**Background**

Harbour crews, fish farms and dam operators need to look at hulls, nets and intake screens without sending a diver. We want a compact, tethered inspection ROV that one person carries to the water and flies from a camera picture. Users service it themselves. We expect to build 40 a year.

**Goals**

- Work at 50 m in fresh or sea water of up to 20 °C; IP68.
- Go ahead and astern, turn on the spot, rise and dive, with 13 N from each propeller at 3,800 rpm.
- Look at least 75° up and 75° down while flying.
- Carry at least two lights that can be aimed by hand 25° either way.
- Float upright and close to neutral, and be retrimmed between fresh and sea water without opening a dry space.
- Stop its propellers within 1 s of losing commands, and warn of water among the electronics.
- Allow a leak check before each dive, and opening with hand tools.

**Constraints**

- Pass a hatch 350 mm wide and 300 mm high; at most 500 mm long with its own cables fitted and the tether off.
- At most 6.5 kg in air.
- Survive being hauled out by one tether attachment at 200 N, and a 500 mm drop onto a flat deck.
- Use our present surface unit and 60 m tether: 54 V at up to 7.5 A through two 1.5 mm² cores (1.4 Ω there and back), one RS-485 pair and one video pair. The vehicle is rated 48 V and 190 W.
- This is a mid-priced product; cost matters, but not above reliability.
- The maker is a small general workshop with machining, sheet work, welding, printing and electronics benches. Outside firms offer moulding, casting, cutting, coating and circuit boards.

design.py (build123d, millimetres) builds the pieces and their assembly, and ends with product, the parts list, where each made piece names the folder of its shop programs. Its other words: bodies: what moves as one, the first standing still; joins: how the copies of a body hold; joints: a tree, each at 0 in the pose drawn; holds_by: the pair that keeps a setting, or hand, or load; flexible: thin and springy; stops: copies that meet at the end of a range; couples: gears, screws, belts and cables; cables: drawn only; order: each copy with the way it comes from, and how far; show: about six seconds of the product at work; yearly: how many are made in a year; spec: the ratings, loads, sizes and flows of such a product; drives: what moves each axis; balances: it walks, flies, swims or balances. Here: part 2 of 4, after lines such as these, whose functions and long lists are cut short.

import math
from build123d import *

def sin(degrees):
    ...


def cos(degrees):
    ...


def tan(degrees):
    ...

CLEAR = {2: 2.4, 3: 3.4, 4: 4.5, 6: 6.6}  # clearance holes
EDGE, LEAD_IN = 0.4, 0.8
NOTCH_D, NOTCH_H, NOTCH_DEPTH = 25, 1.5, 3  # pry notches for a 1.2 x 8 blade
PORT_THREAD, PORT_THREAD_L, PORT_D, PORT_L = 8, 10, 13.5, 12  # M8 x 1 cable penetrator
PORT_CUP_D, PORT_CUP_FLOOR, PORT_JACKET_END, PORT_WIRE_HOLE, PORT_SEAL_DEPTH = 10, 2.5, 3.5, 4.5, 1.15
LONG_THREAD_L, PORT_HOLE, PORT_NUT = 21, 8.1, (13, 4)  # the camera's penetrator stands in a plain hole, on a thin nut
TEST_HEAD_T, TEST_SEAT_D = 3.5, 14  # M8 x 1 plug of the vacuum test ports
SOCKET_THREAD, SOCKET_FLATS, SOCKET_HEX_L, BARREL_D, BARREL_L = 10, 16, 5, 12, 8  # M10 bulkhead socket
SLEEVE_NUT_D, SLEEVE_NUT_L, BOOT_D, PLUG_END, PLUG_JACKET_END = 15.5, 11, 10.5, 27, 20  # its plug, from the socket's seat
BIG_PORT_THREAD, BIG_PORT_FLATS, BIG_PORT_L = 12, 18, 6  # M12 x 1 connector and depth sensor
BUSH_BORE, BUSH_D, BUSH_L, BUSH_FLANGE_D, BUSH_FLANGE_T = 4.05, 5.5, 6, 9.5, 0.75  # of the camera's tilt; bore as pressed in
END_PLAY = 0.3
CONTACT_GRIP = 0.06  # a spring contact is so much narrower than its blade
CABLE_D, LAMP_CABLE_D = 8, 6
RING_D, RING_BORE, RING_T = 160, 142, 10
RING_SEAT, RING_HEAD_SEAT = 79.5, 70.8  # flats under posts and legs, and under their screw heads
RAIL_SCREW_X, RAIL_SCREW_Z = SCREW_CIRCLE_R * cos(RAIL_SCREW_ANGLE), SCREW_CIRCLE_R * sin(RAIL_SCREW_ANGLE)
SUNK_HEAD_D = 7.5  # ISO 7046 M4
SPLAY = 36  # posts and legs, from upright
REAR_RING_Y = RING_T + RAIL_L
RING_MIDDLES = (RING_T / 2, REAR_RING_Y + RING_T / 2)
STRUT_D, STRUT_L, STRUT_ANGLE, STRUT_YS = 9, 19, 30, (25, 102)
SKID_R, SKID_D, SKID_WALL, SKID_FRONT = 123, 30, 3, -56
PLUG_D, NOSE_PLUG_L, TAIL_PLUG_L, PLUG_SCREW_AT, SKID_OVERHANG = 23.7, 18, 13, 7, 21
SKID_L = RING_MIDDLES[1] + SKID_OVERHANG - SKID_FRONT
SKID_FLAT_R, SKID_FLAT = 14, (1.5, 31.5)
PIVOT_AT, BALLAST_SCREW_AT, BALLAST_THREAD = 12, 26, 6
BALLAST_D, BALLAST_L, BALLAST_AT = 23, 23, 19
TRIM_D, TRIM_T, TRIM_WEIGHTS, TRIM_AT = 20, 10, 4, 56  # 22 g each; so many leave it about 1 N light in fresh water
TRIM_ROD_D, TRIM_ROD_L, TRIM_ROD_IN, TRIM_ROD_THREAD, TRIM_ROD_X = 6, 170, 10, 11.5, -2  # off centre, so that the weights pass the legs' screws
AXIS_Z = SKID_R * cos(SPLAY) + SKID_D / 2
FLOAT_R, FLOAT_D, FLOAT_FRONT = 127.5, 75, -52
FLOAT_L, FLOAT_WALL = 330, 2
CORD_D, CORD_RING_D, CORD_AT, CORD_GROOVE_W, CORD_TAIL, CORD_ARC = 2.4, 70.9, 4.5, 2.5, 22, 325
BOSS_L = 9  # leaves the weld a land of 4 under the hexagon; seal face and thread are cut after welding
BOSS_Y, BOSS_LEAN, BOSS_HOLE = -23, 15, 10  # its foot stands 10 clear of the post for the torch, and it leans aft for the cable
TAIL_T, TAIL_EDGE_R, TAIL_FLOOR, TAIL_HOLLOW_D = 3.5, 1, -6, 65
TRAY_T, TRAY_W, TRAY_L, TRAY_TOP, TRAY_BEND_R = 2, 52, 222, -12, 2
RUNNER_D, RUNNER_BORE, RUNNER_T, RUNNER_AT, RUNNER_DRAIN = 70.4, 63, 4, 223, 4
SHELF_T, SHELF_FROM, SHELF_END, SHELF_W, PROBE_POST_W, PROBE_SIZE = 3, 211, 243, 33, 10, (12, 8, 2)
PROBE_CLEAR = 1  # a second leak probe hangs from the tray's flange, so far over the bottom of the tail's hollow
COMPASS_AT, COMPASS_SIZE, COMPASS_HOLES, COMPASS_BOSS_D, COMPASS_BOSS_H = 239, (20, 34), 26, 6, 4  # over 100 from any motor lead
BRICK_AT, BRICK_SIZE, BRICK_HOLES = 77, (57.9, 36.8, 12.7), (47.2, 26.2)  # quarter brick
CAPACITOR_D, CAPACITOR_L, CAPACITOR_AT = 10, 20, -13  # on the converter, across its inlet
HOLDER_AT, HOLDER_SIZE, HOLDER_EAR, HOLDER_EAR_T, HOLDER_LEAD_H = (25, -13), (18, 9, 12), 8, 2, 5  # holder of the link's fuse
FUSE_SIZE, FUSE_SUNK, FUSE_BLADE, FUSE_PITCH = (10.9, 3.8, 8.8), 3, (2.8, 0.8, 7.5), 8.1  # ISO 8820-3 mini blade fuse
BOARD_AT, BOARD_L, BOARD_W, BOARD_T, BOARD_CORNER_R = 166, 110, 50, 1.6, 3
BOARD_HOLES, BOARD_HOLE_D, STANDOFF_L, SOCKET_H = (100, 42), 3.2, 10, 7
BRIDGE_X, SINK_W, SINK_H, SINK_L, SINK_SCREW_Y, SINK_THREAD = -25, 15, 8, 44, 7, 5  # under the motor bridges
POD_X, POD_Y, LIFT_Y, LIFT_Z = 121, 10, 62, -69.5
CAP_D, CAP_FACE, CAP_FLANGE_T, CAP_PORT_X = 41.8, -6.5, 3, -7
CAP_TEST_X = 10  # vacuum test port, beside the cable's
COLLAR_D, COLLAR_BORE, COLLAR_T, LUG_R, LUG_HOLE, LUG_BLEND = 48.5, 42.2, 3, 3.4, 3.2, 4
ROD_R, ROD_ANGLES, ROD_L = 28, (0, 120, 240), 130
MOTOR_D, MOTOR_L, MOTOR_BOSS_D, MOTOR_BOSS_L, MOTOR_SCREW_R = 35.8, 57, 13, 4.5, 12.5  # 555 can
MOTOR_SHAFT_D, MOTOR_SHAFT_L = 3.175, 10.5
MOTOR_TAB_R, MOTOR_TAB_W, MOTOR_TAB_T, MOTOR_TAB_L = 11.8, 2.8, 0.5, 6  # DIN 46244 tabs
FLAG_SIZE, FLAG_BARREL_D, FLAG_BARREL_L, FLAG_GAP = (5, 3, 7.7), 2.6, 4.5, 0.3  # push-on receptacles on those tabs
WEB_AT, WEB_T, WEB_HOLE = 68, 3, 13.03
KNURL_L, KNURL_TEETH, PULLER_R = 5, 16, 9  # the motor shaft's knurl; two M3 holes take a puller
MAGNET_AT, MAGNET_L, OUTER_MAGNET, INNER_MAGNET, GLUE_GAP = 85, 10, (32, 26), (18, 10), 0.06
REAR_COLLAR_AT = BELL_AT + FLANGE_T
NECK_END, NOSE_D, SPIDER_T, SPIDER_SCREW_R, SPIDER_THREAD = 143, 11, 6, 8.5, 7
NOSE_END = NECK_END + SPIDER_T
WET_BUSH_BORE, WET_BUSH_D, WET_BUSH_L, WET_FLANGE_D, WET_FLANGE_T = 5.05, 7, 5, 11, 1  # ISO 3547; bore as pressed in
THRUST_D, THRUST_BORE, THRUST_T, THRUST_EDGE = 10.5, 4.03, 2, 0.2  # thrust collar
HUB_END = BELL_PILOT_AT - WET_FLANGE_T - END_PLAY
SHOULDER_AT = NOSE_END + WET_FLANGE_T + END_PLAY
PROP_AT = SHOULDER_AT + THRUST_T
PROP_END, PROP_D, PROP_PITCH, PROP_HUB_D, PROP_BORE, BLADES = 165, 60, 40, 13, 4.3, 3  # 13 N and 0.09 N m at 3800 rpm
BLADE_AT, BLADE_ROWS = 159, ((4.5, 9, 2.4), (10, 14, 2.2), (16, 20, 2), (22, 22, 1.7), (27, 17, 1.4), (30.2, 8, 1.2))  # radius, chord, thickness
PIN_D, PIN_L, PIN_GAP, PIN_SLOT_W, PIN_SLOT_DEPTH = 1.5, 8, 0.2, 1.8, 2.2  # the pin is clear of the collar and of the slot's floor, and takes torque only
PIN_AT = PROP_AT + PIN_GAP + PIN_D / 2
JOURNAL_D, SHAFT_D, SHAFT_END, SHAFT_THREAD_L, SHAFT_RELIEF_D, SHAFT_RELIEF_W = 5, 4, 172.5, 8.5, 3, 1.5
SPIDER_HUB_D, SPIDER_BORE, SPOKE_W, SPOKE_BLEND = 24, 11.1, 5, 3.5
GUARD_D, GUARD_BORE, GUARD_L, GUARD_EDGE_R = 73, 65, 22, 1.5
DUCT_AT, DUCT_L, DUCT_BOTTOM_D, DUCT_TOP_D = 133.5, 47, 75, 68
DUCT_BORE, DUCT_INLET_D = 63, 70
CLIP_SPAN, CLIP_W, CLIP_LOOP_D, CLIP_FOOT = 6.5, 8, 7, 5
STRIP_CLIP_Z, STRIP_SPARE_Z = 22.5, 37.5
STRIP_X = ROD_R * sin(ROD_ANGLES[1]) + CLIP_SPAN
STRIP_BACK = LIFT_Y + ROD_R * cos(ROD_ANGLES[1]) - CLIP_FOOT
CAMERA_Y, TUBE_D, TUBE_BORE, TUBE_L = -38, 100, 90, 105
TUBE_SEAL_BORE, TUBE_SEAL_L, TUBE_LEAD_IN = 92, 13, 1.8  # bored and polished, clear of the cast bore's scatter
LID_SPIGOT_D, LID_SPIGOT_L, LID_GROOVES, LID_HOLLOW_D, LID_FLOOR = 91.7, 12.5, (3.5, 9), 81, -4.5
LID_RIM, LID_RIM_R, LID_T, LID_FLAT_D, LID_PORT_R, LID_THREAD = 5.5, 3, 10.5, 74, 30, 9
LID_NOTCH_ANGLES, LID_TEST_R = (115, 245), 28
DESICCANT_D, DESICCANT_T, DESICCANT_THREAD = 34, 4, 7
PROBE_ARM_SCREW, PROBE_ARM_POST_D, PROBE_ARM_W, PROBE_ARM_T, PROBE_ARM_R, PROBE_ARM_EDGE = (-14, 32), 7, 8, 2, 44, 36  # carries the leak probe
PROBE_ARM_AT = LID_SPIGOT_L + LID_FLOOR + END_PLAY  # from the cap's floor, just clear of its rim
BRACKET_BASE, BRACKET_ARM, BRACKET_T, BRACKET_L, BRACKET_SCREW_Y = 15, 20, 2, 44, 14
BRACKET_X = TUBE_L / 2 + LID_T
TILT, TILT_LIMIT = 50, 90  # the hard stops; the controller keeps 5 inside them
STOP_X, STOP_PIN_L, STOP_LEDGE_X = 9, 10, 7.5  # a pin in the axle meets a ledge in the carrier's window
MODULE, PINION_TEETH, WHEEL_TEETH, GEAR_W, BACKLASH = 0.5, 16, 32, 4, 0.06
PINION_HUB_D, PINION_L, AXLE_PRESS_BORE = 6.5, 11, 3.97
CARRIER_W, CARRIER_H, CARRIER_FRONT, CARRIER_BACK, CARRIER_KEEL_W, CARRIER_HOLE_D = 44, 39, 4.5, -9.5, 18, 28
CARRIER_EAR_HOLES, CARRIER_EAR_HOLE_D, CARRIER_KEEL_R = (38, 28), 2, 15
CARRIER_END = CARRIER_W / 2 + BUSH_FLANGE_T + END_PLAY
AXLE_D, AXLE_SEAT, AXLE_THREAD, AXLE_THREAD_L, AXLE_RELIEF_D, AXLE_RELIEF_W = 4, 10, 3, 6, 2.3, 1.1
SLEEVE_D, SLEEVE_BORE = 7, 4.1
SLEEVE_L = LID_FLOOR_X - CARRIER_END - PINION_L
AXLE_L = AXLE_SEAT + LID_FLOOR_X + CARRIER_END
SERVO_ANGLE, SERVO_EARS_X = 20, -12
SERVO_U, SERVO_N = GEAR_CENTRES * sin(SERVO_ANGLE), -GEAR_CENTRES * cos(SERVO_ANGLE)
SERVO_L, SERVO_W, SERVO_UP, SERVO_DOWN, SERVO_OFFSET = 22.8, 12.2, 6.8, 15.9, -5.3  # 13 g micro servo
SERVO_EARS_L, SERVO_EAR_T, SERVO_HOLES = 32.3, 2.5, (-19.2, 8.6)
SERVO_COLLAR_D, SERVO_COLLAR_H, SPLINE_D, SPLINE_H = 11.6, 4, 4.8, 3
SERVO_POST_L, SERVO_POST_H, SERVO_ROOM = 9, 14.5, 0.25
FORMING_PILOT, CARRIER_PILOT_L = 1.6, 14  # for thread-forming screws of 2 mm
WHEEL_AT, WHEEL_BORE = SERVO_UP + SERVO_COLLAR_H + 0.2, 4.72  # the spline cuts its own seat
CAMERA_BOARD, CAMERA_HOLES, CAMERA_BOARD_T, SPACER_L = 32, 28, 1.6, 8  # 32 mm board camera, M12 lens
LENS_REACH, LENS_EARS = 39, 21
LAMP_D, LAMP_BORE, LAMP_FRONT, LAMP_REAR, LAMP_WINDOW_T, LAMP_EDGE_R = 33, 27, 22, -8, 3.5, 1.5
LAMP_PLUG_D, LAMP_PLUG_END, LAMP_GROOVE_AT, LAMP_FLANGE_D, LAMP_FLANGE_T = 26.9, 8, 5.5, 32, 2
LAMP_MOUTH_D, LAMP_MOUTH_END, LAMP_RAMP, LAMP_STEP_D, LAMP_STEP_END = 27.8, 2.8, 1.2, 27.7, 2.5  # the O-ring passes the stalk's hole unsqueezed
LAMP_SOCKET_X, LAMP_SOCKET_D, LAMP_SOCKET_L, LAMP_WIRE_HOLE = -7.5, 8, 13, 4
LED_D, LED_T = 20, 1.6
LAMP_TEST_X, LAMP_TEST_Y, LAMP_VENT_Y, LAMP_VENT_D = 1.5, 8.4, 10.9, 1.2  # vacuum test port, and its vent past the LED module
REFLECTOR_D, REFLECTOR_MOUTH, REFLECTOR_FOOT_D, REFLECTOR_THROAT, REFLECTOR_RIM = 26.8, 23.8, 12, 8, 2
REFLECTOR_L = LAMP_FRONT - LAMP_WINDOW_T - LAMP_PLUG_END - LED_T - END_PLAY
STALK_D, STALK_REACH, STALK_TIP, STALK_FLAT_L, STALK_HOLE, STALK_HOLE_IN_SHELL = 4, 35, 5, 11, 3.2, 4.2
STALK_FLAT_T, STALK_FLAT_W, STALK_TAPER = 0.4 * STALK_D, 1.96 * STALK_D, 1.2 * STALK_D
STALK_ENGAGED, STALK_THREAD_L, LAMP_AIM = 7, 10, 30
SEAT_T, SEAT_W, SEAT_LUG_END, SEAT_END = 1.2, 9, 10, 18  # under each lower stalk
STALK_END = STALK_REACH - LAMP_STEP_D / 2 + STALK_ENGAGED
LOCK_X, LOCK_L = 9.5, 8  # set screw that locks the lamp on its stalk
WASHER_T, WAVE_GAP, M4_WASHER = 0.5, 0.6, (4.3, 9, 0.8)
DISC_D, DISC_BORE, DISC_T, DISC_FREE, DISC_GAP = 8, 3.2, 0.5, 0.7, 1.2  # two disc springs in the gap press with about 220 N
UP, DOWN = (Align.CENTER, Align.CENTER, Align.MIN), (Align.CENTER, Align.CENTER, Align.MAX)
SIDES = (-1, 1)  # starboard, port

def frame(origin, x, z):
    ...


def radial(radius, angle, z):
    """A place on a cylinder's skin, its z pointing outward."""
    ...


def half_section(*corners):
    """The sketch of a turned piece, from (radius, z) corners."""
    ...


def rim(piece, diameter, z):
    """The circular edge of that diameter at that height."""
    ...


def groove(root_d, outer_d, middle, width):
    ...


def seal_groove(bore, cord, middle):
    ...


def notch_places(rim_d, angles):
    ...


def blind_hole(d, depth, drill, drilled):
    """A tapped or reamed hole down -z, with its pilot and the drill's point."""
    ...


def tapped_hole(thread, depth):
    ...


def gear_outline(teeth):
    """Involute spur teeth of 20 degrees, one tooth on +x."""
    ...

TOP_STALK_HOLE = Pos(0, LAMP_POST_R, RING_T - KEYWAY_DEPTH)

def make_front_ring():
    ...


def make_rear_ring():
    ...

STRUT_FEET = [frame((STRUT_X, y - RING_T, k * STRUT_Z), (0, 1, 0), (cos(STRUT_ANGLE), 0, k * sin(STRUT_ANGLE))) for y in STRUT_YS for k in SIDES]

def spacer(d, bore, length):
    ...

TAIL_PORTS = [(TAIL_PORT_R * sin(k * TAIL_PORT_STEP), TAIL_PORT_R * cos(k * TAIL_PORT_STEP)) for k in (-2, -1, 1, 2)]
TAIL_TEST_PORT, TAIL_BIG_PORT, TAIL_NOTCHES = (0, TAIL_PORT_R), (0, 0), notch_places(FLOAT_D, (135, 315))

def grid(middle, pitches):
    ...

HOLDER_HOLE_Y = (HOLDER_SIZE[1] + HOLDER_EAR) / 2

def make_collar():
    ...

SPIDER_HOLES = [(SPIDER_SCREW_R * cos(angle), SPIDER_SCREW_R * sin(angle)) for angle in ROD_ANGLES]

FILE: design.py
PIN_HOLE = radial(SHAFT_D / 2, 0, PIN_AT)


def make_propeller_shaft():
    """The ground journal's two shoulders set the end play: the magnet's hub is pressed over a knurl against one,
    and the nut, at 0.6 N m, clamps washer, propeller and thrust collar against the other."""
    with BuildPart() as shaft:
        with Locations((0, 0, MAGNET_AT)):
            Cylinder(SHAFT_D / 2, SHAFT_END - MAGNET_AT, align=UP)
        with Locations((0, 0, HUB_END)):
            Cylinder(JOURNAL_D / 2, SHOULDER_AT - HUB_END, align=UP)
        chamfer(rim(shaft, SHAFT_D, MAGNET_AT) + rim(shaft, SHAFT_D, SHAFT_END), EDGE)
        revolve(groove(SHAFT_RELIEF_D, SHAFT_D, SHAFT_END - SHAFT_THREAD_L - SHAFT_RELIEF_W / 2, SHAFT_RELIEF_W), Axis.Z, mode=Mode.SUBTRACT)
        with Locations(PIN_HOLE):
            Hole(PIN_D / 2)
    return shaft.part


def make_thrust_collar():
    """Polished on both faces, so that it goes on either way round."""
    with BuildPart() as collar:
        Cylinder(THRUST_D / 2, THRUST_T, align=UP)
        Hole(THRUST_BORE / 2)
        chamfer(collar.edges().filter_by(GeomType.CIRCLE), THRUST_EDGE)
    return collar.part


def propeller(hand):
    with BuildPart() as blade:
        for radius, chord, thickness in BLADE_ROWS:
            with BuildSketch(Plane.YZ.offset(radius).shift_origin((radius, 0, BLADE_AT))):
                Ellipse(chord / 2, thickness / 2, rotation=hand * math.degrees(math.atan(PROP_PITCH / (2 * math.pi * radius))))
        loft()
        with Locations((0, 0, BLADE_AT)):
            Cylinder(PROP_D / 2, PROP_D, mode=Mode.INTERSECT)
    with BuildPart() as screw:
        neck = PROP_AT + PIN_SLOT_DEPTH
        revolve(half_section((0, PROP_AT), (THRUST_D / 2, PROP_AT), (THRUST_D / 2, neck - 1), (PROP_HUB_D / 2, neck + 0.5), (PROP_HUB_D / 2, PROP_END), (0, PROP_END)), Axis.Z)
        fillet(rim(screw, PROP_HUB_D, PROP_END), 1.5)
        with PolarLocations(0, BLADES):
            add(blade.part)
        with Locations((0, 0, PROP_AT)):  # bore, and slot for the drive pin
            Hole(PROP_BORE / 2)
            Box(PROP_HUB_D, PIN_SLOT_W, PIN_SLOT_DEPTH, align=UP, mode=Mode.SUBTRACT)
    return screw.part


def make_right_hand_propeller():
    return propeller(1)


def make_left_hand_propeller():
    return propeller(-1)


def spider_windows(bore):
    with BuildSketch(Plane.XY.offset(NECK_END)) as windows:
        Circle(bore / 2)
        Circle(SPIDER_HUB_D / 2, mode=Mode.SUBTRACT)
        for angle in ROD_ANGLES:
            Rectangle(bore, SPOKE_W, rotation=angle, align=(Align.MIN, Align.CENTER), mode=Mode.SUBTRACT)
        fillet(windows.vertices(), SPOKE_BLEND)
    return windows.sketch


def make_guard():
    end, bore = NECK_END + GUARD_L, GUARD_BORE / 2
    with BuildPart() as guard:
        revolve(half_section((SPIDER_BORE / 2, NECK_END), (GUARD_D / 2, NECK_END), (GUARD_D / 2, end), (bore, end), (bore, NOSE_END), (SPIDER_BORE / 2, NOSE_END)), Axis.Z)
        fillet(rim(guard, GUARD_D, NECK_END) + rim(guard, GUARD_D, end) + rim(guard, GUARD_BORE, end), GUARD_EDGE_R)
        extrude(spider_windows(GUARD_BORE - 2 * EDGE), SPIDER_T, mode=Mode.SUBTRACT)
        with Locations(*[(x, y, NOSE_END) for x, y in SPIDER_HOLES]):
            Hole(CLEAR[3] / 2, SPIDER_T)
    return guard.part


def make_duct():
    top, bore = DUCT_AT + DUCT_L, DUCT_BORE / 2
    with BuildPart() as duct:
        revolve(half_section((DUCT_INLET_D / 2, DUCT_AT), (DUCT_BOTTOM_D / 2, DUCT_AT), (DUCT_TOP_D / 2, top), (bore, top), (bore, NOSE_END), (SPIDER_BORE / 2, NOSE_END),
                             (SPIDER_BORE / 2, NECK_END), (bore, NECK_END)), Axis.Z)
        fillet(rim(duct, DUCT_BORE, top), GUARD_EDGE_R)
        extrude(spider_windows(DUCT_BORE - 2 * EDGE), SPIDER_T, mode=Mode.SUBTRACT)
        with Locations(*[(x, y, NOSE_END) for x, y in SPIDER_HOLES]):
            Hole(CLEAR[3] / 2, SPIDER_T)
    return duct.part


# ---------------------------------------------------------------- camera
def make_camera_tube():
    outer, bore, seal = TUBE_D / 2, TUBE_BORE / 2, TUBE_SEAL_BORE / 2
    end = [(seal + TUBE_LEAD_IN * tan(20), 0), (seal, TUBE_LEAD_IN), (seal, TUBE_SEAL_L), (bore, TUBE_SEAL_L + seal - bore)]
    with BuildPart() as tube:
        revolve(half_section(*end, *[(r, TUBE_L - z) for r, z in reversed(end)], (outer, TUBE_L), (outer, 0)), Axis.Z)
    return tube.part


LID_HOLES = [Pos(CAMERA_Y + BRACKET_SCREW_Y, k * RAIL_SCREW_Z, LID_T) for k in SIDES]
LID_INSIDE = frame((0, 0, LID_FLOOR), (1, 0, 0), (0, 0, -1))
LID_PORT, LID_TEST_PORT, LID_NOTCHES = Pos(0, -LID_PORT_R, LID_T), Pos(0, LID_TEST_R, LID_T), notch_places(TUBE_D, LID_NOTCH_ANGLES)
AXLE_HOLE = (AXLE_PRESS_BORE, AXLE_SEAT + 0.5, 3.8, AXLE_SEAT + 1.5)  # reamed size and depth, pilot size and depth


def camera_cap(live):
    """z points outward and x forward; the live cap takes the axle, the cable and the leak probe's arm, the other the desiccant and the test plug."""
    spigot, hollow = LID_SPIGOT_D / 2, LID_HOLLOW_D / 2
    with BuildPart() as cap:
        revolve(half_section((0, LID_T), (LID_FLAT_D / 2, LID_T), (TUBE_D / 2, LID_RIM), (TUBE_D / 2, 0), (spigot, 0), (spigot, -LID_SPIGOT_L),
                             (hollow, -LID_SPIGOT_L), (hollow, LID_FLOOR), (0, LID_FLOOR)), Axis.Z)
        fillet(rim(cap, TUBE_D, LID_RIM), LID_RIM_R)
        chamfer(rim(cap, LID_SPIGOT_D, -LID_SPIGOT_L), EDGE)
        for z in LID_GROOVES:
            revolve(seal_groove(TUBE_SEAL_BORE, 3, -z), Axis.Z, mode=Mode.SUBTRACT)
        with Locations(*LID_HOLES):
            add(tapped_hole(4, LID_THREAD), mode=Mode.SUBTRACT)
        with Locations(*LID_NOTCHES):
            Cylinder(NOTCH_D / 2, NOTCH_H, align=UP, mode=Mode.SUBTRACT)
        if live:
            with Locations(LID_PORT):
                Hole(PORT_HOLE / 2)
            with Locations(LID_INSIDE * Pos(*PROBE_ARM_SCREW)):
                add(tapped_hole(3, DESICCANT_THREAD), mode=Mode.SUBTRACT)
        else:
            with Locations(LID_TEST_PORT):
                CounterBoreHole(PORT_THREAD / 2, TEST_SEAT_D / 2, TEST_HEAD_T)
        with Locations(LID_INSIDE):
            add(blind_hole(*AXLE_HOLE) if live else tapped_hole(3, DESICCANT_THREAD), mode=Mode.SUBTRACT)
    return cap.part


def make_starboard_camera_cap():
    return camera_cap(True)


def make_port_camera_cap():
    return camera_cap(False)


def make_probe_arm():
    """Stands on the starboard cap's floor, z = 0, and reaches over its rim; y points down."""
    (x, y), half, end = PROBE_ARM_SCREW, PROBE_ARM_W / 2, PROBE_SIZE[0] / 2
    with BuildPart() as arm:
        with BuildSketch(Plane.XY.offset(PROBE_ARM_AT)):
            Circle(PROBE_ARM_R)
            Polygon((x - half, y - half), (x + half, y - half), (x + half, PROBE_ARM_EDGE), (end, PROBE_ARM_EDGE), (end, TUBE_D / 2), (x - half, TUBE_D / 2),
                    align=None, mode=Mode.INTERSECT)
        extrude(amount=PROBE_ARM_T)
        with Locations((x, y, 0)):
            Cylinder(PROBE_ARM_POST_D / 2, PROBE_ARM_AT, align=UP)
            Hole(CLEAR[3] / 2)
    return arm.part


BRACKET_RING_HOLES = [frame((RAIL_SCREW_X - BRACKET_X, BRACKET_T, k * RAIL_SCREW_Z), (1, 0, 0), (0, 1, 0)) for k in SIDES]
BRACKET_CAP_HOLES = [frame((BRACKET_T, BRACKET_SCREW_Y, k * RAIL_SCREW_Z), (0, 1, 0), (1, 0, 0)) for k in SIDES]


def make_camera_bracket():
    with BuildPart() as bracket:
        with BuildSketch():
            Rectangle(BRACKET_BASE, BRACKET_T, align=(Align.MIN, Align.MIN))
            Rectangle(BRACKET_T, BRACKET_ARM, align=(Align.MIN, Align.MIN))
        extrude(amount=BRACKET_L / 2, both=True)
        with Locations(*BRACKET_RING_HOLES, *BRACKET_CAP_HOLES):
            Hole(CLEAR[4] / 2, BRACKET_T)
    return bracket.part


STOP_PIN_HOLE = radial(AXLE_D / 2, 180 - SERVO_ANGLE + TILT, AXLE_L - CARRIER_END + STOP_X)


def make_tilt_axle():
    """Knurled where it is pressed into the cap and the pinion; its stop pin points straight ahead."""
    end = AXLE_L + AXLE_THREAD_L
    with BuildPart() as axle:
        revolve(half_section((0, 0), (AXLE_D / 2, 0), (AXLE_D / 2, AXLE_L), (AXLE_THREAD / 2, AXLE_L), (AXLE_THREAD / 2, end), (0, end)), Axis.Z)
        chamfer(rim(axle, AXLE_D, 0) + rim(axle, AXLE_THREAD, end), EDGE)
        revolve(groove(AXLE_RELIEF_D, AXLE_D, AXLE_L + AXLE_RELIEF_W / 2, AXLE_RELIEF_W), Axis.Z, mode=Mode.SUBTRACT)
        with Locations(STOP_PIN_HOLE):
            Hole(PIN_D / 2)
    return axle.part


def make_axle_sleeve():
    return spacer(SLEEVE_D, SLEEVE_BORE, SLEEVE_L)


def make_tilt_pinion():
    with BuildPart() as pinion:
        extrude(gear_outline(PINION_TEETH), GEAR_W)
        Cylinder(PINION_HUB_D / 2, PINION_L, align=UP)
        Hole(AXLE_PRESS_BORE / 2)
    return pinion.part


WHEEL_SEAT = SERVO_UP + SERVO_COLLAR_H + SPLINE_H - WHEEL_AT


def make_servo_wheel():
    with BuildPart() as wheel:
        extrude(gear_outline(WHEEL_TEETH), GEAR_W)
        Cylinder(WHEEL_BORE / 2, WHEEL_SEAT, align=UP, mode=Mode.SUBTRACT)
        Hole(CLEAR[2] / 2)
    return wheel.part


SERVO_PLACE = frame((SERVO_EARS_X, SERVO_U, SERVO_N), (0, 1, 0), (-1, 0, 0))
CARRIER_SERVO_HOLES = [SERVO_PLACE * Pos(x, 0, 0) for x in SERVO_HOLES]
CARRIER_CAMERA_HOLES = [Pos(x, y, CARRIER_FRONT) for x, y in grid(0, (CAMERA_HOLES, CAMERA_HOLES))]


def make_camera_carrier():
    """x is the tilt axis and z the line of sight."""
    half, room = CARRIER_W / 2, 2 * SERVO_ROOM
    with BuildPart() as carrier:
        with BuildSketch(Plane.XZ) as section:
            Polygon((-half, 0), (-CARRIER_KEEL_W / 2, CARRIER_BACK), (CARRIER_KEEL_W / 2, CARRIER_BACK), (half, 0), (half, CARRIER_FRONT), (-half, CARRIER_FRONT), align=None)
            fillet(section.vertices().group_by(Axis.Y)[0], CARRIER_KEEL_R)
        extrude(amount=CARRIER_H / 2, both=True)
        Cylinder(CARRIER_FRONT - 0.1, CARRIER_W, rotation=(0, 90, 0))  # bosses of the bushes
        with Locations((SERVO_EARS_X, SERVO_U + SERVO_OFFSET, 0)):  # posts under the servo's ears
            Box(SERVO_POST_L, SERVO_EARS_L + 2, SERVO_POST_H, align=(Align.MIN, Align.CENTER, Align.MAX))
        with Locations(SERVO_PLACE * Pos(SERVO_OFFSET, 0, 0)):  # room for its case and ears
            with Locations((0, 0, -SERVO_DOWN - SERVO_ROOM)):
                Box(SERVO_L + room, SERVO_W + room, CARRIER_W, align=UP, mode=Mode.SUBTRACT)
            Box(SERVO_EARS_L + room, SERVO_W + room, CARRIER_W, align=UP, mode=Mode.SUBTRACT)
        Hole(CARRIER_HOLE_D / 2)
        with BuildSketch(Plane.XY.offset(-PIN_D / 2)):  # the ledge that meets the stop pin
            Circle(CARRIER_HOLE_D / 2)
            with Locations((STOP_LEDGE_X, 0)):
                Rectangle(CARRIER_W, CARRIER_H, align=(Align.MIN, Align.CENTER), mode=Mode.INTERSECT)
        extrude(amount=CARRIER_BACK / 2)
        with Locations(*grid(0, CARRIER_EAR_HOLES)):
            Hole(CARRIER_EAR_HOLE_D / 2, CARRIER_FRONT)
        Cylinder(BUSH_D / 2, CARRIER_W, rotation=(0, 90, 0), mode=Mode.SUBTRACT)
        with Locations(*CARRIER_CAMERA_HOLES, *CARRIER_SERVO_HOLES):
            Hole(FORMING_PILOT / 2, CARRIER_PILOT_L)
    return carrier.part


# ---------------------------------------------------------------- lamps
def make_lamp_shell():
    with BuildPart() as shell:
        floor = LAMP_FRONT - LAMP_WINDOW_T
        revolve(half_section((0, LAMP_FRONT), (LAMP_D / 2, LAMP_FRONT), (LAMP_D / 2, LAMP_REAR), (LAMP_MOUTH_D / 2, LAMP_REAR), (LAMP_MOUTH_D / 2, LAMP_MOUTH_END),
                             (LAMP_BORE / 2, LAMP_MOUTH_END + LAMP_RAMP), (LAMP_BORE / 2, floor), (0, floor)), Axis.Z)
        fillet(rim(shell, LAMP_D, LAMP_FRONT), LAMP_EDGE_R)
        chamfer(rim(shell, LAMP_MOUTH_D, LAMP_REAR), LEAD_IN)
        with Locations(radial(LAMP_D / 2, 0, 0)):
            Hole(STALK_HOLE_IN_SHELL / 2, LAMP_D / 4)
    return shell.part


LAMP_BACK = LAMP_REAR - LAMP_FLANGE_T
LAMP_JACKET_END = LAMP_BACK + LAMP_SOCKET_L - 1
LAMP_STALK_HOLE = radial(LAMP_STEP_D / 2, 0, 0)
LAMP_LOCK_HOLE = frame((LOCK_X, 0, LAMP_BACK), (1, 0, 0), (0, 0, -1))
LAMP_TEST_HOLE = frame((LAMP_TEST_X, LAMP_TEST_Y, LAMP_BACK), (1, 0, 0), (0, 0, -1))


def make_lamp_base():
    """Plug and heat sink; the cable is potted in its socket."""
    plug, step = LAMP_PLUG_D / 2, LAMP_STEP_D / 2
    with BuildPart() as base:
        revolve(half_section((0, LAMP_BACK), (LAMP_FLANGE_D / 2, LAMP_BACK), (LAMP_FLANGE_D / 2, LAMP_REAR), (step, LAMP_REAR), (step, LAMP_STEP_END),
                             (plug, LAMP_STEP_END + LAMP_RAMP), (plug, LAMP_PLUG_END), (0, LAMP_PLUG_END)), Axis.Z)
        chamfer(rim(base, LAMP_FLANGE_D, LAMP_BACK) + rim(base, LAMP_PLUG_D, LAMP_PLUG_END), EDGE)
        revolve(seal_groove(LAMP_BORE, 1.5, LAMP_GROOVE_AT), Axis.Z, mode=Mode.SUBTRACT)
        with Locations(LAMP_STALK_HOLE):
            add(tapped_hole(4, STALK_ENGAGED + 1), mode=Mode.SUBTRACT)
        with Locations(LAMP_LOCK_HOLE):
            Hole(3 / 2, -LAMP_BACK)
        with Locations(LAMP_TEST_HOLE):
            add(tapped_hole(PORT_THREAD, PORT_THREAD_L + 0.5), mode=Mode.SUBTRACT)
        with Locations((LAMP_TEST_X, LAMP_VENT_Y, LAMP_PLUG_END)):
            Hole(LAMP_VENT_D / 2, LAMP_PLUG_END)
        with Locations((LAMP_SOCKET_X, 0, LAMP_BACK)):
            Cylinder(LAMP_SOCKET_D / 2, LAMP_SOCKET_L, align=UP, mode=Mode.SUBTRACT)
            Hole(LAMP_WIRE_HOLE / 2, LAMP_D)
    return base.part


def make_reflector():
    with BuildPart() as reflector:
        revolve(half_section((REFLECTOR_THROAT / 2, 0), (REFLECTOR_FOOT_D / 2, 0), (REFLECTOR_D / 2, REFLECTOR_L - REFLECTOR_RIM), (REFLECTOR_D / 2, REFLECTOR_L),
                             (REFLECTOR_MOUTH / 2, REFLECTOR_L), (REFLECTOR_THROAT / 2, 1)), Axis.Z)
    return reflector.part


def make_lamp_stalk():
    """Rod along x, hammered flat round its screw hole at the origin and threaded M4 at the far end."""
    flat_end = STALK_FLAT_L - STALK_TIP
    with BuildPart() as rod:
        with BuildSketch(Plane.YZ.offset(-STALK_TIP)):
            Rectangle(STALK_FLAT_W, STALK_FLAT_T)
        extrude(amount=STALK_FLAT_L)
        with BuildSketch(Plane.YZ.offset(flat_end)):
            Rectangle(STALK_FLAT_W, STALK_FLAT_T)
        with BuildSketch(Plane.YZ.offset(flat_end + STALK_TAPER)):
            Circle(STALK_D / 2)
        loft()
        with BuildSketch(Plane.YZ.offset(flat_end + STALK_TAPER)):
            Circle(STALK_D / 2)
        extrude(amount=STALK_END - flat_end - STALK_TAPER)
        Hole(STALK_HOLE / 2)
    return rod.part


def make_lamp_seat():
    """The stalk's friction face; x runs aft, and the flanks of its two lugs end the stalk's swing."""
    apex = STALK_FLAT_W / 2 / cos(LAMP_AIM)
    flank = apex + SEAT_W / 2 * tan(LAMP_AIM)
    with BuildPart() as seat:
        with Locations((-SEAT_LUG_END, 0)):
            Box(SEAT_LUG_END + SEAT_END, SEAT_W, SEAT_T, align=(Align.MIN, Align.CENTER, Align.MIN))
        with BuildSketch(Plane.XY.offset(SEAT_T)):
            with PolarLocations(0, 2):
                Polygon((apex, 0), (flank, -SEAT_W / 2), (SEAT_LUG_END, -SEAT_W / 2), (SEAT_LUG_END, SEAT_W / 2), (flank, SEAT_W / 2), align=None)
        extrude(amount=STALK_FLAT_T)
        with Locations((0, 0), (BALLAST_SCREW_AT - PIVOT_AT, 0)):
            Hole(STALK_HOLE / 2)
    return seat.part


# ---------------------------------------------------------------- bought parts
PAN_HEAD = {2: (4, 1.6), 3: (5.6, 2.4), 4: (8, 3.1)}  # ISO 7045: diameter, height
NUT = {3: (5.5, 2.4, 4), 4: (7, 3.2, 5), 6: (10, 5.2, 6)}  # across flats, height, height with a nylon insert


def cross_recess(thread, top):
    with BuildPart() as recess:
        with BuildSketch(Plane.XZ):
            Polygon((-0.55 * thread, top), (-0.12 * thread, top - 0.5 * thread), (0.12 * thread, top - 0.5 * thread), (0.55 * thread, top), align=None)
        arm = extrude(amount=0.11 * thread, both=True)
        add(arm.rotate(Axis.Z, 90))
    return recess.part


def pan_screw(thread, length):
    d, h = PAN_HEAD[thread]
    with BuildPart() as screw:
        revolve(half_section((0, -length), (0.38 * thread, -length), (thread / 2, 0.12 * thread - length), (thread / 2, 0), (d / 2, 0), (d / 2, h), (0, h)), Axis.Z)
        fillet(rim(screw, d, h), 0.6 * h)
        add(cross_recess(thread, h), mode=Mode.SUBTRACT)
    return screw.part


def cap_screw(thread, length):
    d, key = 1.75 * thread, 0.75 * thread
    with BuildPart() as screw:
        revolve(half_section((0, -length), (0.38 * thread, -length), (thread / 2, 0.12 * thread - length), (thread / 2, 0), (d / 2, 0), (d / 2, thread), (0, thread)), Axis.Z)
        chamfer(rim(screw, d, thread), 0.1 * thread)
        with BuildSketch(Plane.XY.offset(thread)):
            RegularPolygon(key / 2, 6, major_radius=False)
        extrude(amount=-0.55 * thread, mode=Mode.SUBTRACT)
    return screw.part


def sunk_screw(thread, length):
    with BuildPart() as screw:
        revolve(half_section((0, -length), (0.38 * thread, -length), (thread / 2, 0.12 * thread - length), (thread / 2, (thread - SUNK_HEAD_D) / 2), (SUNK_HEAD_D / 2, 0), (0, 0)), Axis.Z)
        add(cross_recess(thread, 0), mode=Mode.SUBTRACT)
    return screw.part


def set_screw(thread, length):
    with BuildPart() as screw:
        add(rod(thread, length, DOWN))
        with BuildSketch():
            RegularPolygon(thread / 4, 6, major_radius=False)
        extrude(amount=-0.65 * thread, mode=Mode.SUBTRACT)
    return screw.part


def make_disc_spring():
    """Unloaded."""
    with BuildPart() as disc:
        revolve(half_section((DISC_D / 2, 0), (DISC_D / 2, DISC_T), (DISC_BORE / 2, DISC_FREE), (DISC_BORE / 2, DISC_FREE - DISC_T)), Axis.Z)
    return disc.part

def hexagon(flats, height, bore):
    with BuildPart() as body:
        Cylinder(0.58 * flats, height, align=UP)
        chamfer(body.edges().filter_by(GeomType.CIRCLE), 0.07 * flats)
        with BuildSketch():
            RegularPolygon(flats / 2, 6, major_radius=False)
        extrude(amount=height, mode=Mode.INTERSECT)
        Hole(bore / 2)
    return body.part


def nut(thread, insert=False):
    flats, height, whole = NUT[thread]
    with BuildPart() as piece:
        add(hexagon(flats, height, thread))
        if insert:
            revolve(half_section((0, height - 0.6), (0.48 * flats, height - 0.6), (0.47 * flats, whole - 0.6), (0.4 * flats, whole), (0, whole)), Axis.Z)
            Hole(thread / 2)
    return piece.part


def make_standoff():
    with BuildPart() as standoff:
        Cylinder(0.59 * NUT[3][0], STANDOFF_L, align=UP)
        chamfer(standoff.edges().filter_by(GeomType.CIRCLE), 0.08 * NUT[3][0])
        with BuildSketch():
            RegularPolygon(NUT[3][0] / 2, 6, major_radius=False, rotation=30)
        extrude(amount=STANDOFF_L, mode=Mode.INTERSECT)
        Hole(3 / 2)
    return standoff.part


def annulus(bore, d, thickness):
    with BuildPart() as piece:
        Cylinder(d / 2, thickness, align=UP)
        Hole(bore / 2)
    return piece.part


def rod(d, length, align):
    with BuildPart() as piece:
        Cylinder(d / 2, length, align=align)
        chamfer(piece.edges().filter_by(GeomType.CIRCLE), 0.12 * d)
    return piece.part


def o_ring(bore, cord):
    with BuildPart() as ring:
        Torus((bore + cord) / 2, cord / 2)
    return ring.part


def flanged_bush(bore, d, length, flange_d, flange_t):
    with BuildPart() as bush:
        Cylinder(d / 2, length - flange_t, align=DOWN)
        chamfer(rim(bush, d, flange_t - length), 0.3)
        Cylinder(flange_d / 2, flange_t, align=UP)
        Hole(bore / 2)
    return bush.part


def make_tilt_bush():
    return flanged_bush(BUSH_BORE, BUSH_D, BUSH_L, BUSH_FLANGE_D, BUSH_FLANGE_T)


def make_shaft_bush():
    return flanged_bush(WET_BUSH_BORE, WET_BUSH_D, WET_BUSH_L, WET_FLANGE_D, WET_FLANGE_T)


def port_fitting(head, thread, length=PORT_THREAD_L):
    """A head with an O-ring's recess under it, on a threaded stub."""
    with BuildPart() as fitting:
        add(head)
        Cylinder(thread / 2 + 2, PORT_SEAL_DEPTH, align=UP, mode=Mode.SUBTRACT)
        with Locations((0, 0, PORT_SEAL_DEPTH)):
            Cylinder(thread / 2, length + PORT_SEAL_DEPTH, align=DOWN)
    return fitting.part


def round_head(d, height):
    with BuildPart() as head:
        Cylinder(d / 2, height, align=UP)
        chamfer(rim(head, d, height), EDGE)
    return head.part


def hexagon_head(flats, height):
    with BuildPart() as head:
        with BuildSketch():
            RegularPolygon(flats / 2, 6, major_radius=False)
            Circle(0.56 * flats, mode=Mode.INTERSECT)
        extrude(amount=height)
    return head.part


def penetrator(length):
    with BuildPart() as gland:
        add(port_fitting(round_head(PORT_D, PORT_L), PORT_THREAD, length))
        with Locations(*[(0, k * PORT_D / 2, 2) for k in SIDES]):  # spanner flats
            Box(PORT_D, 1.5, 5, align=UP, mode=Mode.SUBTRACT)
        with Locations((0, 0, PORT_CUP_FLOOR)):
            Cylinder(PORT_CUP_D / 2, PORT_L, align=UP, mode=Mode.SUBTRACT)
        Hole(PORT_WIRE_HOLE / 2)
    return gland.part


def make_penetrator_potting():
    """Epoxy round the cable's jacket in the cup, and round its cores down the stub."""
    wide, narrow, cores = (PORT_CUP_D - GLUE_GAP) / 2, (PORT_WIRE_HOLE - GLUE_GAP) / 2, 1.65
    with BuildPart() as potting:
        revolve(half_section((CABLE_D / 2, PORT_L), (wide, PORT_L), (wide, PORT_CUP_FLOOR), (narrow, PORT_CUP_FLOOR), (narrow, -PORT_THREAD_L),
                             (cores, -PORT_THREAD_L), (cores, PORT_JACKET_END), (CABLE_D / 2, PORT_JACKET_END)), Axis.Z)
    return potting.part


def make_test_plug():
    with BuildPart() as plug:
        add(port_fitting(round_head(PORT_D, TEST_HEAD_T), PORT_THREAD))
        with BuildSketch(Plane.XY.offset(TEST_HEAD_T)):
            RegularPolygon(2, 6, major_radius=False)
        extrude(amount=-4, mode=Mode.SUBTRACT)
    return plug.part


BARREL_END = SOCKET_HEX_L + BARREL_L


def bulkhead_socket(contacts):
    with BuildPart() as socket:
        add(port_fitting(hexagon_head(SOCKET_FLATS, SOCKET_HEX_L), SOCKET_THREAD))
        with Locations((0, 0, SOCKET_HEX_L)):
            Cylinder(BARREL_D / 2, BARREL_L, align=UP)
        with Locations((0, 0, BARREL_END)):
            with PolarLocations(2.8, contacts):
                Hole(0.6, 5)
            with Locations((0, 4.4)):  # key
                Hole(0.6, 5)
    return socket.part


def make_cable_plug():
    """Moulded on its cable."""
    start = SOCKET_HEX_L + 1
    end = start + SLEEVE_NUT_L
    with BuildPart() as plug:
        revolve(half_section((0, BARREL_END), (BARREL_D / 2, BARREL_END), (BARREL_D / 2, start), (SLEEVE_NUT_D / 2, start), (SLEEVE_NUT_D / 2, end), (BARREL_D / 2, end),
                             (BOOT_D / 2, PLUG_END), (CABLE_D / 2, PLUG_END), (CABLE_D / 2, PLUG_JACKET_END), (0, PLUG_JACKET_END)), Axis.Z)
        with Locations((0, 0, start)):
            with PolarLocations(SLEEVE_NUT_D / 2 + 1, 8):  # flutes for the fingers
                Cylinder(1.5, SLEEVE_NUT_L, align=UP, mode=Mode.SUBTRACT)
    return plug.part


def make_tether_connector():
    with BuildPart() as connector:
        add(port_fitting(hexagon_head(BIG_PORT_FLATS, BIG_PORT_L), BIG_PORT_THREAD))
        with Locations((0, 0, BIG_PORT_L)):
            Cylinder(7.75, 17, align=UP)
        with Locations((0, 0, BIG_PORT_L + 17)):
            with PolarLocations(4.3, 6):
                Hole(1, 10)
            with Locations((0, 7.75)):  # key
                Hole(1, 10)
    return connector.part


def make_depth_sensor():
    with BuildPart() as sensor:
        add(port_fitting(hexagon_head(BIG_PORT_FLATS, BIG_PORT_L), BIG_PORT_THREAD))
        with Locations((0, 0, BIG_PORT_L)):
            Hole(2, 2)
    return sensor.part


def make_lock_cord():
    """Nylon line, pushed through the slot into the grooves of tube and dome; its tail stays out to pull it by."""
    with BuildPart() as cord:
        with BuildSketch(Plane.XZ):
            with Locations((CORD_RING_D / 2, 0)):
                Circle(CORD_D / 2)
        revolve(axis=Axis.Z, revolution_arc=CORD_ARC)
        with Locations((CORD_RING_D / 2, 0, 0)):
            Cylinder(CORD_D / 2, CORD_TAIL, rotation=(90, 0, 0), align=UP)
    return cord.part


def make_motor():
    with BuildPart() as motor:
        Cylinder(MOTOR_D / 2, MOTOR_L, align=DOWN)
        fillet(motor.edges().filter_by(GeomType.CIRCLE), 0.9)
        Cylinder(MOTOR_BOSS_D / 2, MOTOR_BOSS_L, align=UP)
        Hole(MOTOR_SHAFT_D / 2 + 0.02, MOTOR_BOSS_L + 1)
        with Locations((0, 0, -MOTOR_L)):
            Cylinder(MOTOR_BOSS_D / 2, MOTOR_TAB_L / 2, align=DOWN)  # rear bearing
            with Locations(*[(0, k * MOTOR_TAB_R) for k in SIDES]):
                Box(MOTOR_TAB_W, MOTOR_TAB_T, MOTOR_TAB_L, align=DOWN)  # terminals
        with Locations(*[(0, k * MOTOR_SCREW_R) for k in SIDES]):
            Hole(3 / 2, 4)
    return motor.part


def make_motor_shaft():
    with BuildPart() as shaft:
        with Locations((0, 0, MOTOR_SHAFT_L)):
            Cylinder(MOTOR_SHAFT_D / 2, MOTOR_SHAFT_L + MOTOR_BOSS_L + 0.9, align=DOWN)
        chamfer(rim(shaft, MOTOR_SHAFT_D, MOTOR_SHAFT_L), 0.2)
        with Locations((0, 0, MOTOR_SHAFT_L - 0.5)):
            with PolarLocations(MOTOR_SHAFT_D / 2, KNURL_TEETH):
                Box(0.2, 0.2, KNURL_L, align=DOWN, mode=Mode.SUBTRACT)
    return shaft.part


FLAG_AT = WEB_AT - MOTOR_L - FLAG_GAP
FLAG_BARREL_Z = FLAG_SIZE[1] / 2 - FLAG_SIZE[2]


def make_motor_plug():
    """Crimped on its core, which leaves toward -x."""
    with BuildPart() as flag:
        Box(*FLAG_SIZE, align=DOWN)
        with BuildSketch(Plane.YZ):
            with Locations((0, FLAG_BARREL_Z)):
                Circle(FLAG_BARREL_D / 2)
        extrude(amount=-FLAG_BARREL_L)
        Box(MOTOR_TAB_W, MOTOR_TAB_T - CONTACT_GRIP, MOTOR_TAB_L - FLAG_GAP, align=DOWN, mode=Mode.SUBTRACT)
    return flag.part


def make_servo_case():
    top = SERVO_UP + SERVO_COLLAR_H
    with BuildPart() as case:
        with BuildSketch(Plane.XY.offset(-SERVO_DOWN)):
            with Locations((SERVO_OFFSET, 0)):
                RectangleRounded(SERVO_L, SERVO_W, 0.6)
        extrude(amount=SERVO_DOWN + SERVO_UP)
        with BuildSketch():
            with Locations((SERVO_OFFSET, 0)):
                RectangleRounded(SERVO_EARS_L, SERVO_W, 1)
            with Locations(*[(x, 0) for x in SERVO_HOLES]):
                Circle(1.05, mode=Mode.SUBTRACT)
        extrude(amount=SERVO_EAR_T)
        with BuildSketch(Plane.XY.offset(SERVO_UP)):
            Circle(SERVO_COLLAR_D / 2)
            with Locations((-6.6, 0)):
                Circle(2.8)
        extrude(amount=SERVO_COLLAR_H)
        with Locations((0, 0, top)):
            Hole(SPLINE_D / 2 + 0.05, 2)
    return case.part


def make_servo_output():
    with BuildPart() as output:
        with Locations((0, 0, SERVO_UP + SERVO_COLLAR_H + SPLINE_H)):
            Cylinder(SPLINE_D / 2, SPLINE_H + 2, align=DOWN)
            Hole(2 / 2, SPLINE_H + 1)
            with PolarLocations(SPLINE_D / 2, 21):  # spline
                Box(0.48, 0.3, SPLINE_H - 0.4, align=DOWN, mode=Mode.SUBTRACT)
    return output.part


LENS_HOLES = [(k * LENS_EARS / 2, 0) for k in SIDES]


def make_camera_board():
    with BuildPart() as board:
        with BuildSketch():
            RectangleRounded(CAMERA_BOARD, CAMERA_BOARD, 1)
            with Locations(*grid(0, (CAMERA_HOLES, CAMERA_HOLES)), *LENS_HOLES):
                Circle(1.1, mode=Mode.SUBTRACT)
        extrude(amount=CAMERA_BOARD_T)
        with Locations((0, -13, CAMERA_BOARD_T), (7.5, -13, CAMERA_BOARD_T), (14, 7, CAMERA_BOARD_T), (13, -7, CAMERA_BOARD_T)):  # chips
            Box(3.6, 3, 0.9, align=UP)
        with Locations((10.3, 8, CAMERA_BOARD_T), (-10.3, 11, CAMERA_BOARD_T), (-13.5, 6, CAMERA_BOARD_T), (6, -10, CAMERA_BOARD_T)):  # rows of small parts
            with GridLocations(0, 1.2, 1, 2):
                Box(1.6, 0.8, 0.5, align=UP)
        Box(10, 10, 1.2, align=DOWN)
    return board.part


def make_camera_socket():
    with BuildPart() as socket:
        with Locations((0, -13.5, 0)):
            Box(6.5, 4, 4.5, align=DOWN)
    return socket.part


def make_camera_lens():
    low, tip = CAMERA_BOARD_T, LENS_REACH - CARRIER_FRONT - SPACER_L
    with BuildPart() as lens:
        with BuildSketch(Plane.XY.offset(low)):  # holder, with two screw ears
            RectangleRounded(17, 17, 1)
            SlotCenterToCenter(LENS_EARS, 4.5)
            with Locations(*LENS_HOLES):
                Circle(FORMING_PILOT / 2, mode=Mode.SUBTRACT)
        extrude(amount=4)
        revolve(half_section((0, low), (7.5, low), (7.5, 15), (8, 15), (8, 17.5), (6, 17.5), (6, tip - 4), (7, tip - 4), (7, tip), (6.2, tip), (3, tip - 1), (2.2, tip - 1),
                             (2.2, tip - 1.5), (0, tip - 1)), Axis.Z)
    return lens.part


def make_lamp_potting():
    """Epoxy round the cable's jacket and its two cores."""
    floor, wide, narrow = LAMP_BACK + LAMP_SOCKET_L, (LAMP_SOCKET_D - GLUE_GAP) / 2, (LAMP_WIRE_HOLE - GLUE_GAP) / 2
    with BuildPart() as potting:
        revolve(half_section((LAMP_CABLE_D / 2, LAMP_BACK), (wide, LAMP_BACK), (wide, floor), (narrow, floor), (narrow, LAMP_PLUG_END),
                             (1.1, LAMP_PLUG_END), (1.1, LAMP_JACKET_END), (LAMP_CABLE_D / 2, LAMP_JACKET_END)), Axis.Z)
    return potting.part


def make_led_module():
    with BuildPart() as led:
        Cylinder(LED_D / 2, LED_T, align=UP)
        with Locations((LAMP_SOCKET_X - 1, 0, 0)):  # notch for the leads
            Box(5, 3, LED_T, align=UP, mode=Mode.SUBTRACT)
        with Locations((0, 0, LED_T)):
            Cylinder(3.6, 1.8, align=UP)
        fillet(rim(led, 7.2, LED_T + 1.8), 1.5)
    return led.part


BRICK_PINS = [(k * 25.4, j * 7.6) for k in SIDES for j in SIDES]


def make_converter():
    with BuildPart() as brick:
        with BuildSketch():
            RectangleRounded(*BRICK_SIZE[:2], 2)
        extrude(amount=BRICK_SIZE[2])
        with Locations(*grid(0, BRICK_HOLES)):
            Hole(3 / 2, 6)
        with Locations(*[(x, y, BRICK_SIZE[2]) for x, y in BRICK_PINS]):
            Cylinder(0.75, 4, align=UP)
    return brick.part


FUSE_BLADES, FUSE_SEAT = [(k * FUSE_PITCH / 2, 0) for k in SIDES], Pos(0, 0, HOLDER_SIZE[2] - FUSE_SUNK)


def make_link_fuse():
    with BuildPart() as fuse:
        Box(*FUSE_SIZE, align=UP)
        with Locations(*FUSE_BLADES):
            Box(*FUSE_BLADE, align=DOWN)
    return fuse.part


def make_fuse_holder():
    """A lead leaves each end."""
    with BuildPart() as holder:
        add(block(*HOLDER_SIZE))
        with BuildSketch():
            with Locations((0, HOLDER_HOLE_Y / 2)):
                SlotCenterToCenter(HOLDER_HOLE_Y, HOLDER_EAR, rotation=90)
            with Locations((0, HOLDER_HOLE_Y)):
                Circle(CLEAR[3] / 2, mode=Mode.SUBTRACT)
        extrude(amount=HOLDER_EAR_T)
        with Locations(FUSE_SEAT):
            Box(FUSE_SIZE[0] + END_PLAY, FUSE_SIZE[1] + END_PLAY, FUSE_SUNK, align=UP, mode=Mode.SUBTRACT)
            with Locations(*FUSE_BLADES):
                Box(FUSE_BLADE[0], FUSE_BLADE[1] - CONTACT_GRIP, FUSE_BLADE[2] + END_PLAY, align=DOWN, mode=Mode.SUBTRACT)
    return holder.part


def make_compass_module():
    with BuildPart() as module:
        with BuildSketch():
            RectangleRounded(*COMPASS_SIZE, 2)
            with Locations(*[(0, k * COMPASS_HOLES / 2) for k in SIDES]):
                Circle(1.1, mode=Mode.SUBTRACT)
        extrude(amount=BOARD_T)
        with Locations((3, 0, BOARD_T)):
            Box(5, 4, 1, align=UP)
        with Locations((-7, 0, BOARD_T)):
            Box(4.5, 10, 6, align=UP)  # socket
    return module.part


def block(length, width, height):
    with BuildPart() as piece:
        with BuildSketch():
            RectangleRounded(length, width, min(length, width) / 8)
        extrude(amount=height)
    return piece.part


# ---------------------------------------------------------------- places
CENTRE = Pos(0, 0, AXIS_Z)
FLIP = Rot(180, 0, 0)
FRONT_RING, REAR_RING = [CENTRE * frame((0, y, 0), (-k, 0, 0), (0, k, 0)) for y, k in zip((RING_T, REAR_RING_Y), SIDES)]
RAILS = [CENTRE * Pos(0, RING_T, 0) * Rot(0, 90 - 90 * k, 0) for k in SIDES]
STRUTS = [rail * foot for rail in RAILS for foot in STRUT_FEET]
STRIPS = [CENTRE * frame((k * STRIP_X, STRIP_BACK, 0), (0, 0, 1), (0, -1, 0)) for k in SIDES]


def spoke(side, up, y):
    """At the ring's centre, z pointing to a float (up = 1) or a skid (up = -1), and y along the vehicle."""
    return CENTRE * frame((0, y, 0), (up * cos(SPLAY), 0, -side * sin(SPLAY)), (side * sin(SPLAY), 0, up * cos(SPLAY)))


POST_SPOKES, LEG_SPOKES = [[spoke(k, up, y) for k in SIDES for y in RING_MIDDLES] for up in (1, -1)]
SKIDS = [CENTRE * frame((k * SKID_R * sin(SPLAY), SKID_FRONT, -SKID_R * cos(SPLAY)), (-k * sin(SPLAY), 0, cos(SPLAY)), (0, 1, 0)) for k in SIDES]
PLUGS, BALLASTS = [[at * Pos((SKID_D - d) / 2 - SKID_WALL, 0, 0) for at in SKIDS] for d in (PLUG_D, BALLAST_D)]  # drawn up by their screws
SKID_TAILS = [at * Pos(0, 0, SKID_L) * FLIP for at in PLUGS]
TRIMS = [at * Pos(TRIM_ROD_X, 0, TRIM_AT) for at in PLUGS]
LEG_NUTS = [at * Pos(0, 0, RING_HEAD_SEAT) * FLIP for at in LEG_SPOKES]
FLOATS = [CENTRE * frame((k * FLOAT_R * sin(SPLAY), FLOAT_FRONT, FLOAT_R * cos(SPLAY)), (-1, 0, 0), (0, 1, 0)) for k in SIDES]
TAILS = [at * Pos(0, 0, FLOAT_L) for at in FLOATS]
TRAYS = [at * frame((0, TRAY_TOP, TAIL_FLOOR), (0, 0, -1), (0, -1, 0)) for at in TAILS]
DECKS = [at * FLIP for at in TRAYS]  # the trays' upper faces
BOARDS = [at * Pos(BOARD_AT, 0, STANDOFF_L) for at in DECKS]
SINKS = [at * Pos(BOARD_AT + BRIDGE_X, 0, 0) for at in DECKS]
BRICK = DECKS[1] * Pos(BRICK_AT, 0, 0)
CAPACITOR = BRICK * frame((CAPACITOR_AT, 0, BRICK_SIZE[2] + CAPACITOR_D / 2), (0, 1, 0), (1, 0, 0))
HOLDER = DECKS[1] * Pos(*HOLDER_AT)
COMPASS = DECKS[1] * Pos(COMPASS_AT, 0, COMPASS_BOSS_H - TRAY_T)
STANDOFFS = [at * Pos(x, y, 0) for at in DECKS for x, y in grid(BOARD_AT, BOARD_HOLES)]
PROBES = [at * frame((RUNNER_AT + RUNNER_T, 0, -TRAY_TOP - (RUNNER_D - RUNNER_DRAIN - PROBE_SIZE[0]) / 2), (0, 0, 1), (1, 0, 0)) for at in DECKS]
# Water runs to a float's lower end and weighs it down further, so each end has a leak probe
TAIL_PROBE_Z = -TRAY_TOP - (TAIL_HOLLOW_D - PROBE_SIZE[0]) / 2 + PROBE_CLEAR
PROBES += [at * frame((TRAY_T, 0, TAIL_PROBE_Z), (0, 0, 1), (1, 0, 0)) for at in DECKS]
BOSS = spoke(-1, 1, BOSS_Y) * Pos(0, 0, FLOAT_R - FLOAT_D / 2) * Rot(BOSS_LEAN, 0, 0) * Pos(0, 0, -BOSS_L)

THRUSTERS = [CENTRE * frame((k * POD_X, POD_Y, 0), (k, 0, 0), (0, 1, 0)) for k in SIDES] + [CENTRE * frame((0, LIFT_Y, LIFT_Z), (0, 1, 0), (0, 0, 1))]
RODS = [at * Rot(0, 0, angle) * Pos(ROD_R, 0, 0) * Rot(0, 0, 90) for at in THRUSTERS for angle in ROD_ANGLES]
ROD_FRONT, ROD_REAR = -CAP_FLANGE_T - COLLAR_T, REAR_COLLAR_AT + COLLAR_T


def clip_place(angle, ear, station):
    """A clip on the rod at that angle, with its ear toward ear and its foot toward the frame."""
    return frame((ROD_R * cos(angle), ROD_R * sin(angle), station), (cos(ear), sin(ear), 0), (0, 0, -1 if angle < 180 else 1))


CLIPS = [at * clip_place(angle, angle, y - POD_Y) for at in THRUSTERS[:2] for y in STRUT_YS for angle in ROD_ANGLES[1:]]
CLIPS += [THRUSTERS[2] * clip_place(angle, ear, k * STRIP_CLIP_Z - LIFT_Z) for k in SIDES for angle, ear in zip(ROD_ANGLES[1:], (90, 270))]
# Two nuts on each clipped rod, run finger tight against the facing sides of its two clips once these are screwed down
STOP_NUTS = [frame(clip.position + at.z_axis.direction * k * CLIP_W / 2, clip.y_axis.direction, at.z_axis.direction * k)
             for n, at in enumerate(THRUSTERS) for clip, k in zip(CLIPS[4 * n:], (1, 1, -1, -1))]
CLIP_SCREWS = [at * frame((CLIP_SPAN, 0, 0), (1, 0, 0), (0, 1, 0)) for at in CLIPS]

LIDS = [CENTRE * frame((k * TUBE_L / 2, CAMERA_Y, 0), (0, -1, 0), (k, 0, 0)) for k in SIDES]
BRACKETS = [CENTRE * frame((k * BRACKET_X, 0, 0), (k, 0, 0), (0, 0, -k)) for k in SIDES]
# The camera housing's leak probe sits on an arm over the starboard cap's rim, just over the bottom of the tube
PROBE_ARM = LIDS[0] * LID_INSIDE
PROBES += [PROBE_ARM * Pos(0, (TUBE_BORE - PROBE_SIZE[1]) / 2 - PROBE_CLEAR, PROBE_ARM_AT + PROBE_ARM_T)]
CARRIER = CENTRE * frame((0, CAMERA_Y, 0), (1, 0, 0), (0, -cos(TILT), sin(TILT)))
AXLE = CARRIER * frame((0, 0, 0), (0, sin(SERVO_ANGLE), -cos(SERVO_ANGLE)), (1, 0, 0))  # z to port, x toward the servo
STOP_PIN = AXLE * Pos(0, 0, CARRIER_END - AXLE_L) * STOP_PIN_HOLE * Pos(0, 0, -AXLE_D)
SERVO = CARRIER * SERVO_PLACE
WHEEL = SERVO * Pos(0, 0, WHEEL_AT) * Rot(0, 0, 90 - SERVO_ANGLE + 180 / WHEEL_TEETH)
CAMERA = CARRIER * Pos(0, 0, CARRIER_FRONT + SPACER_L)

LAMP_SEATS = [at * radial(SKID_FLAT_R, 0, PIVOT_AT) for at in SKIDS]
PIVOTS = [at * frame((SKID_FLAT_R + SEAT_T, 0, PIVOT_AT), (0, k, 0), (1, 0, 0)) for at, k in zip(SKIDS, SIDES)]  # x points outboard
TOP_PIVOT = REAR_RING * TOP_STALK_HOLE * Rot(0, 0, 90)
STALKS = [at * Pos(0, 0, STALK_FLAT_T / 2) for at in (*PIVOTS, TOP_PIVOT)]
LAMPS = [at * frame((STALK_REACH, 0, 0), (-1, 0, 0), (0, -k, 0)) for at, k in zip(STALKS, SIDES)] + [STALKS[2] * frame((STALK_REACH, 0, 0), (-1, 0, 0), (0, 0, -1))]

# Penetrators: 1-3 thrusters, 4 cable boss, 5 camera
PORTS = [at * Pos(CAP_PORT_X, 0, CAP_FACE) * FLIP for at in THRUSTERS] + [BOSS * FLIP, LIDS[0] * LID_PORT]
# Each tail's sockets from inboard: vertical thruster or top lamp, link, lower lamp, side thruster
TAIL_SOCKETS = [[at * Pos(x, y, TAIL_T) for x, y in TAIL_PORTS[::-k]] for at, k in zip(TAILS, SIDES)]
LINK_SOCKETS, CABLE_SOCKETS = [ports[1] for ports in TAIL_SOCKETS], [ports[n] for ports in TAIL_SOCKETS for n in (0, 2, 3)]
TEST_PORTS = [at * Pos(*TAIL_TEST_PORT, TAIL_T) for at in TAILS] + [LIDS[1] * LID_TEST_PORT * Pos(0, 0, -TEST_HEAD_T)]
TEST_PORTS += [at * Pos(CAP_TEST_X, 0, CAP_FACE) * FLIP for at in THRUSTERS] + [at * LAMP_TEST_HOLE for at in LAMPS]
BIG_PORTS = [at * Pos(*TAIL_BIG_PORT, TAIL_T) for at in TAILS]


def copies(piece, places, *moves):
    """The piece at each place, or at each of the moves from each place."""
    return [at * move * piece for at in places for move in moves or [Pos()]]


def along(*stations):
    return [Pos(0, 0, z) for z in stations]


if __name__ == "__main__":
    m4x20, m3x6, m3x10, m4_washer, collar, m4_lock = pan_screw(4, 20), pan_screw(3, 6), pan_screw(3, 10), annulus(*M4_WASHER), make_collar(), nut(4, True)
    m3x8, m3_washer, m3_lock = pan_screw(3, 8), annulus(3.2, 7, WASHER_T), nut(3, True)
    m2x8, plug, port_ring = pan_screw(2, 8), make_cable_plug(), o_ring(PORT_THREAD, 1.5)
    assembly = Compound(children=[
        FRONT_RING * make_front_ring(),  # Front ring-1
        REAR_RING * make_rear_ring(),  # Rear ring-1
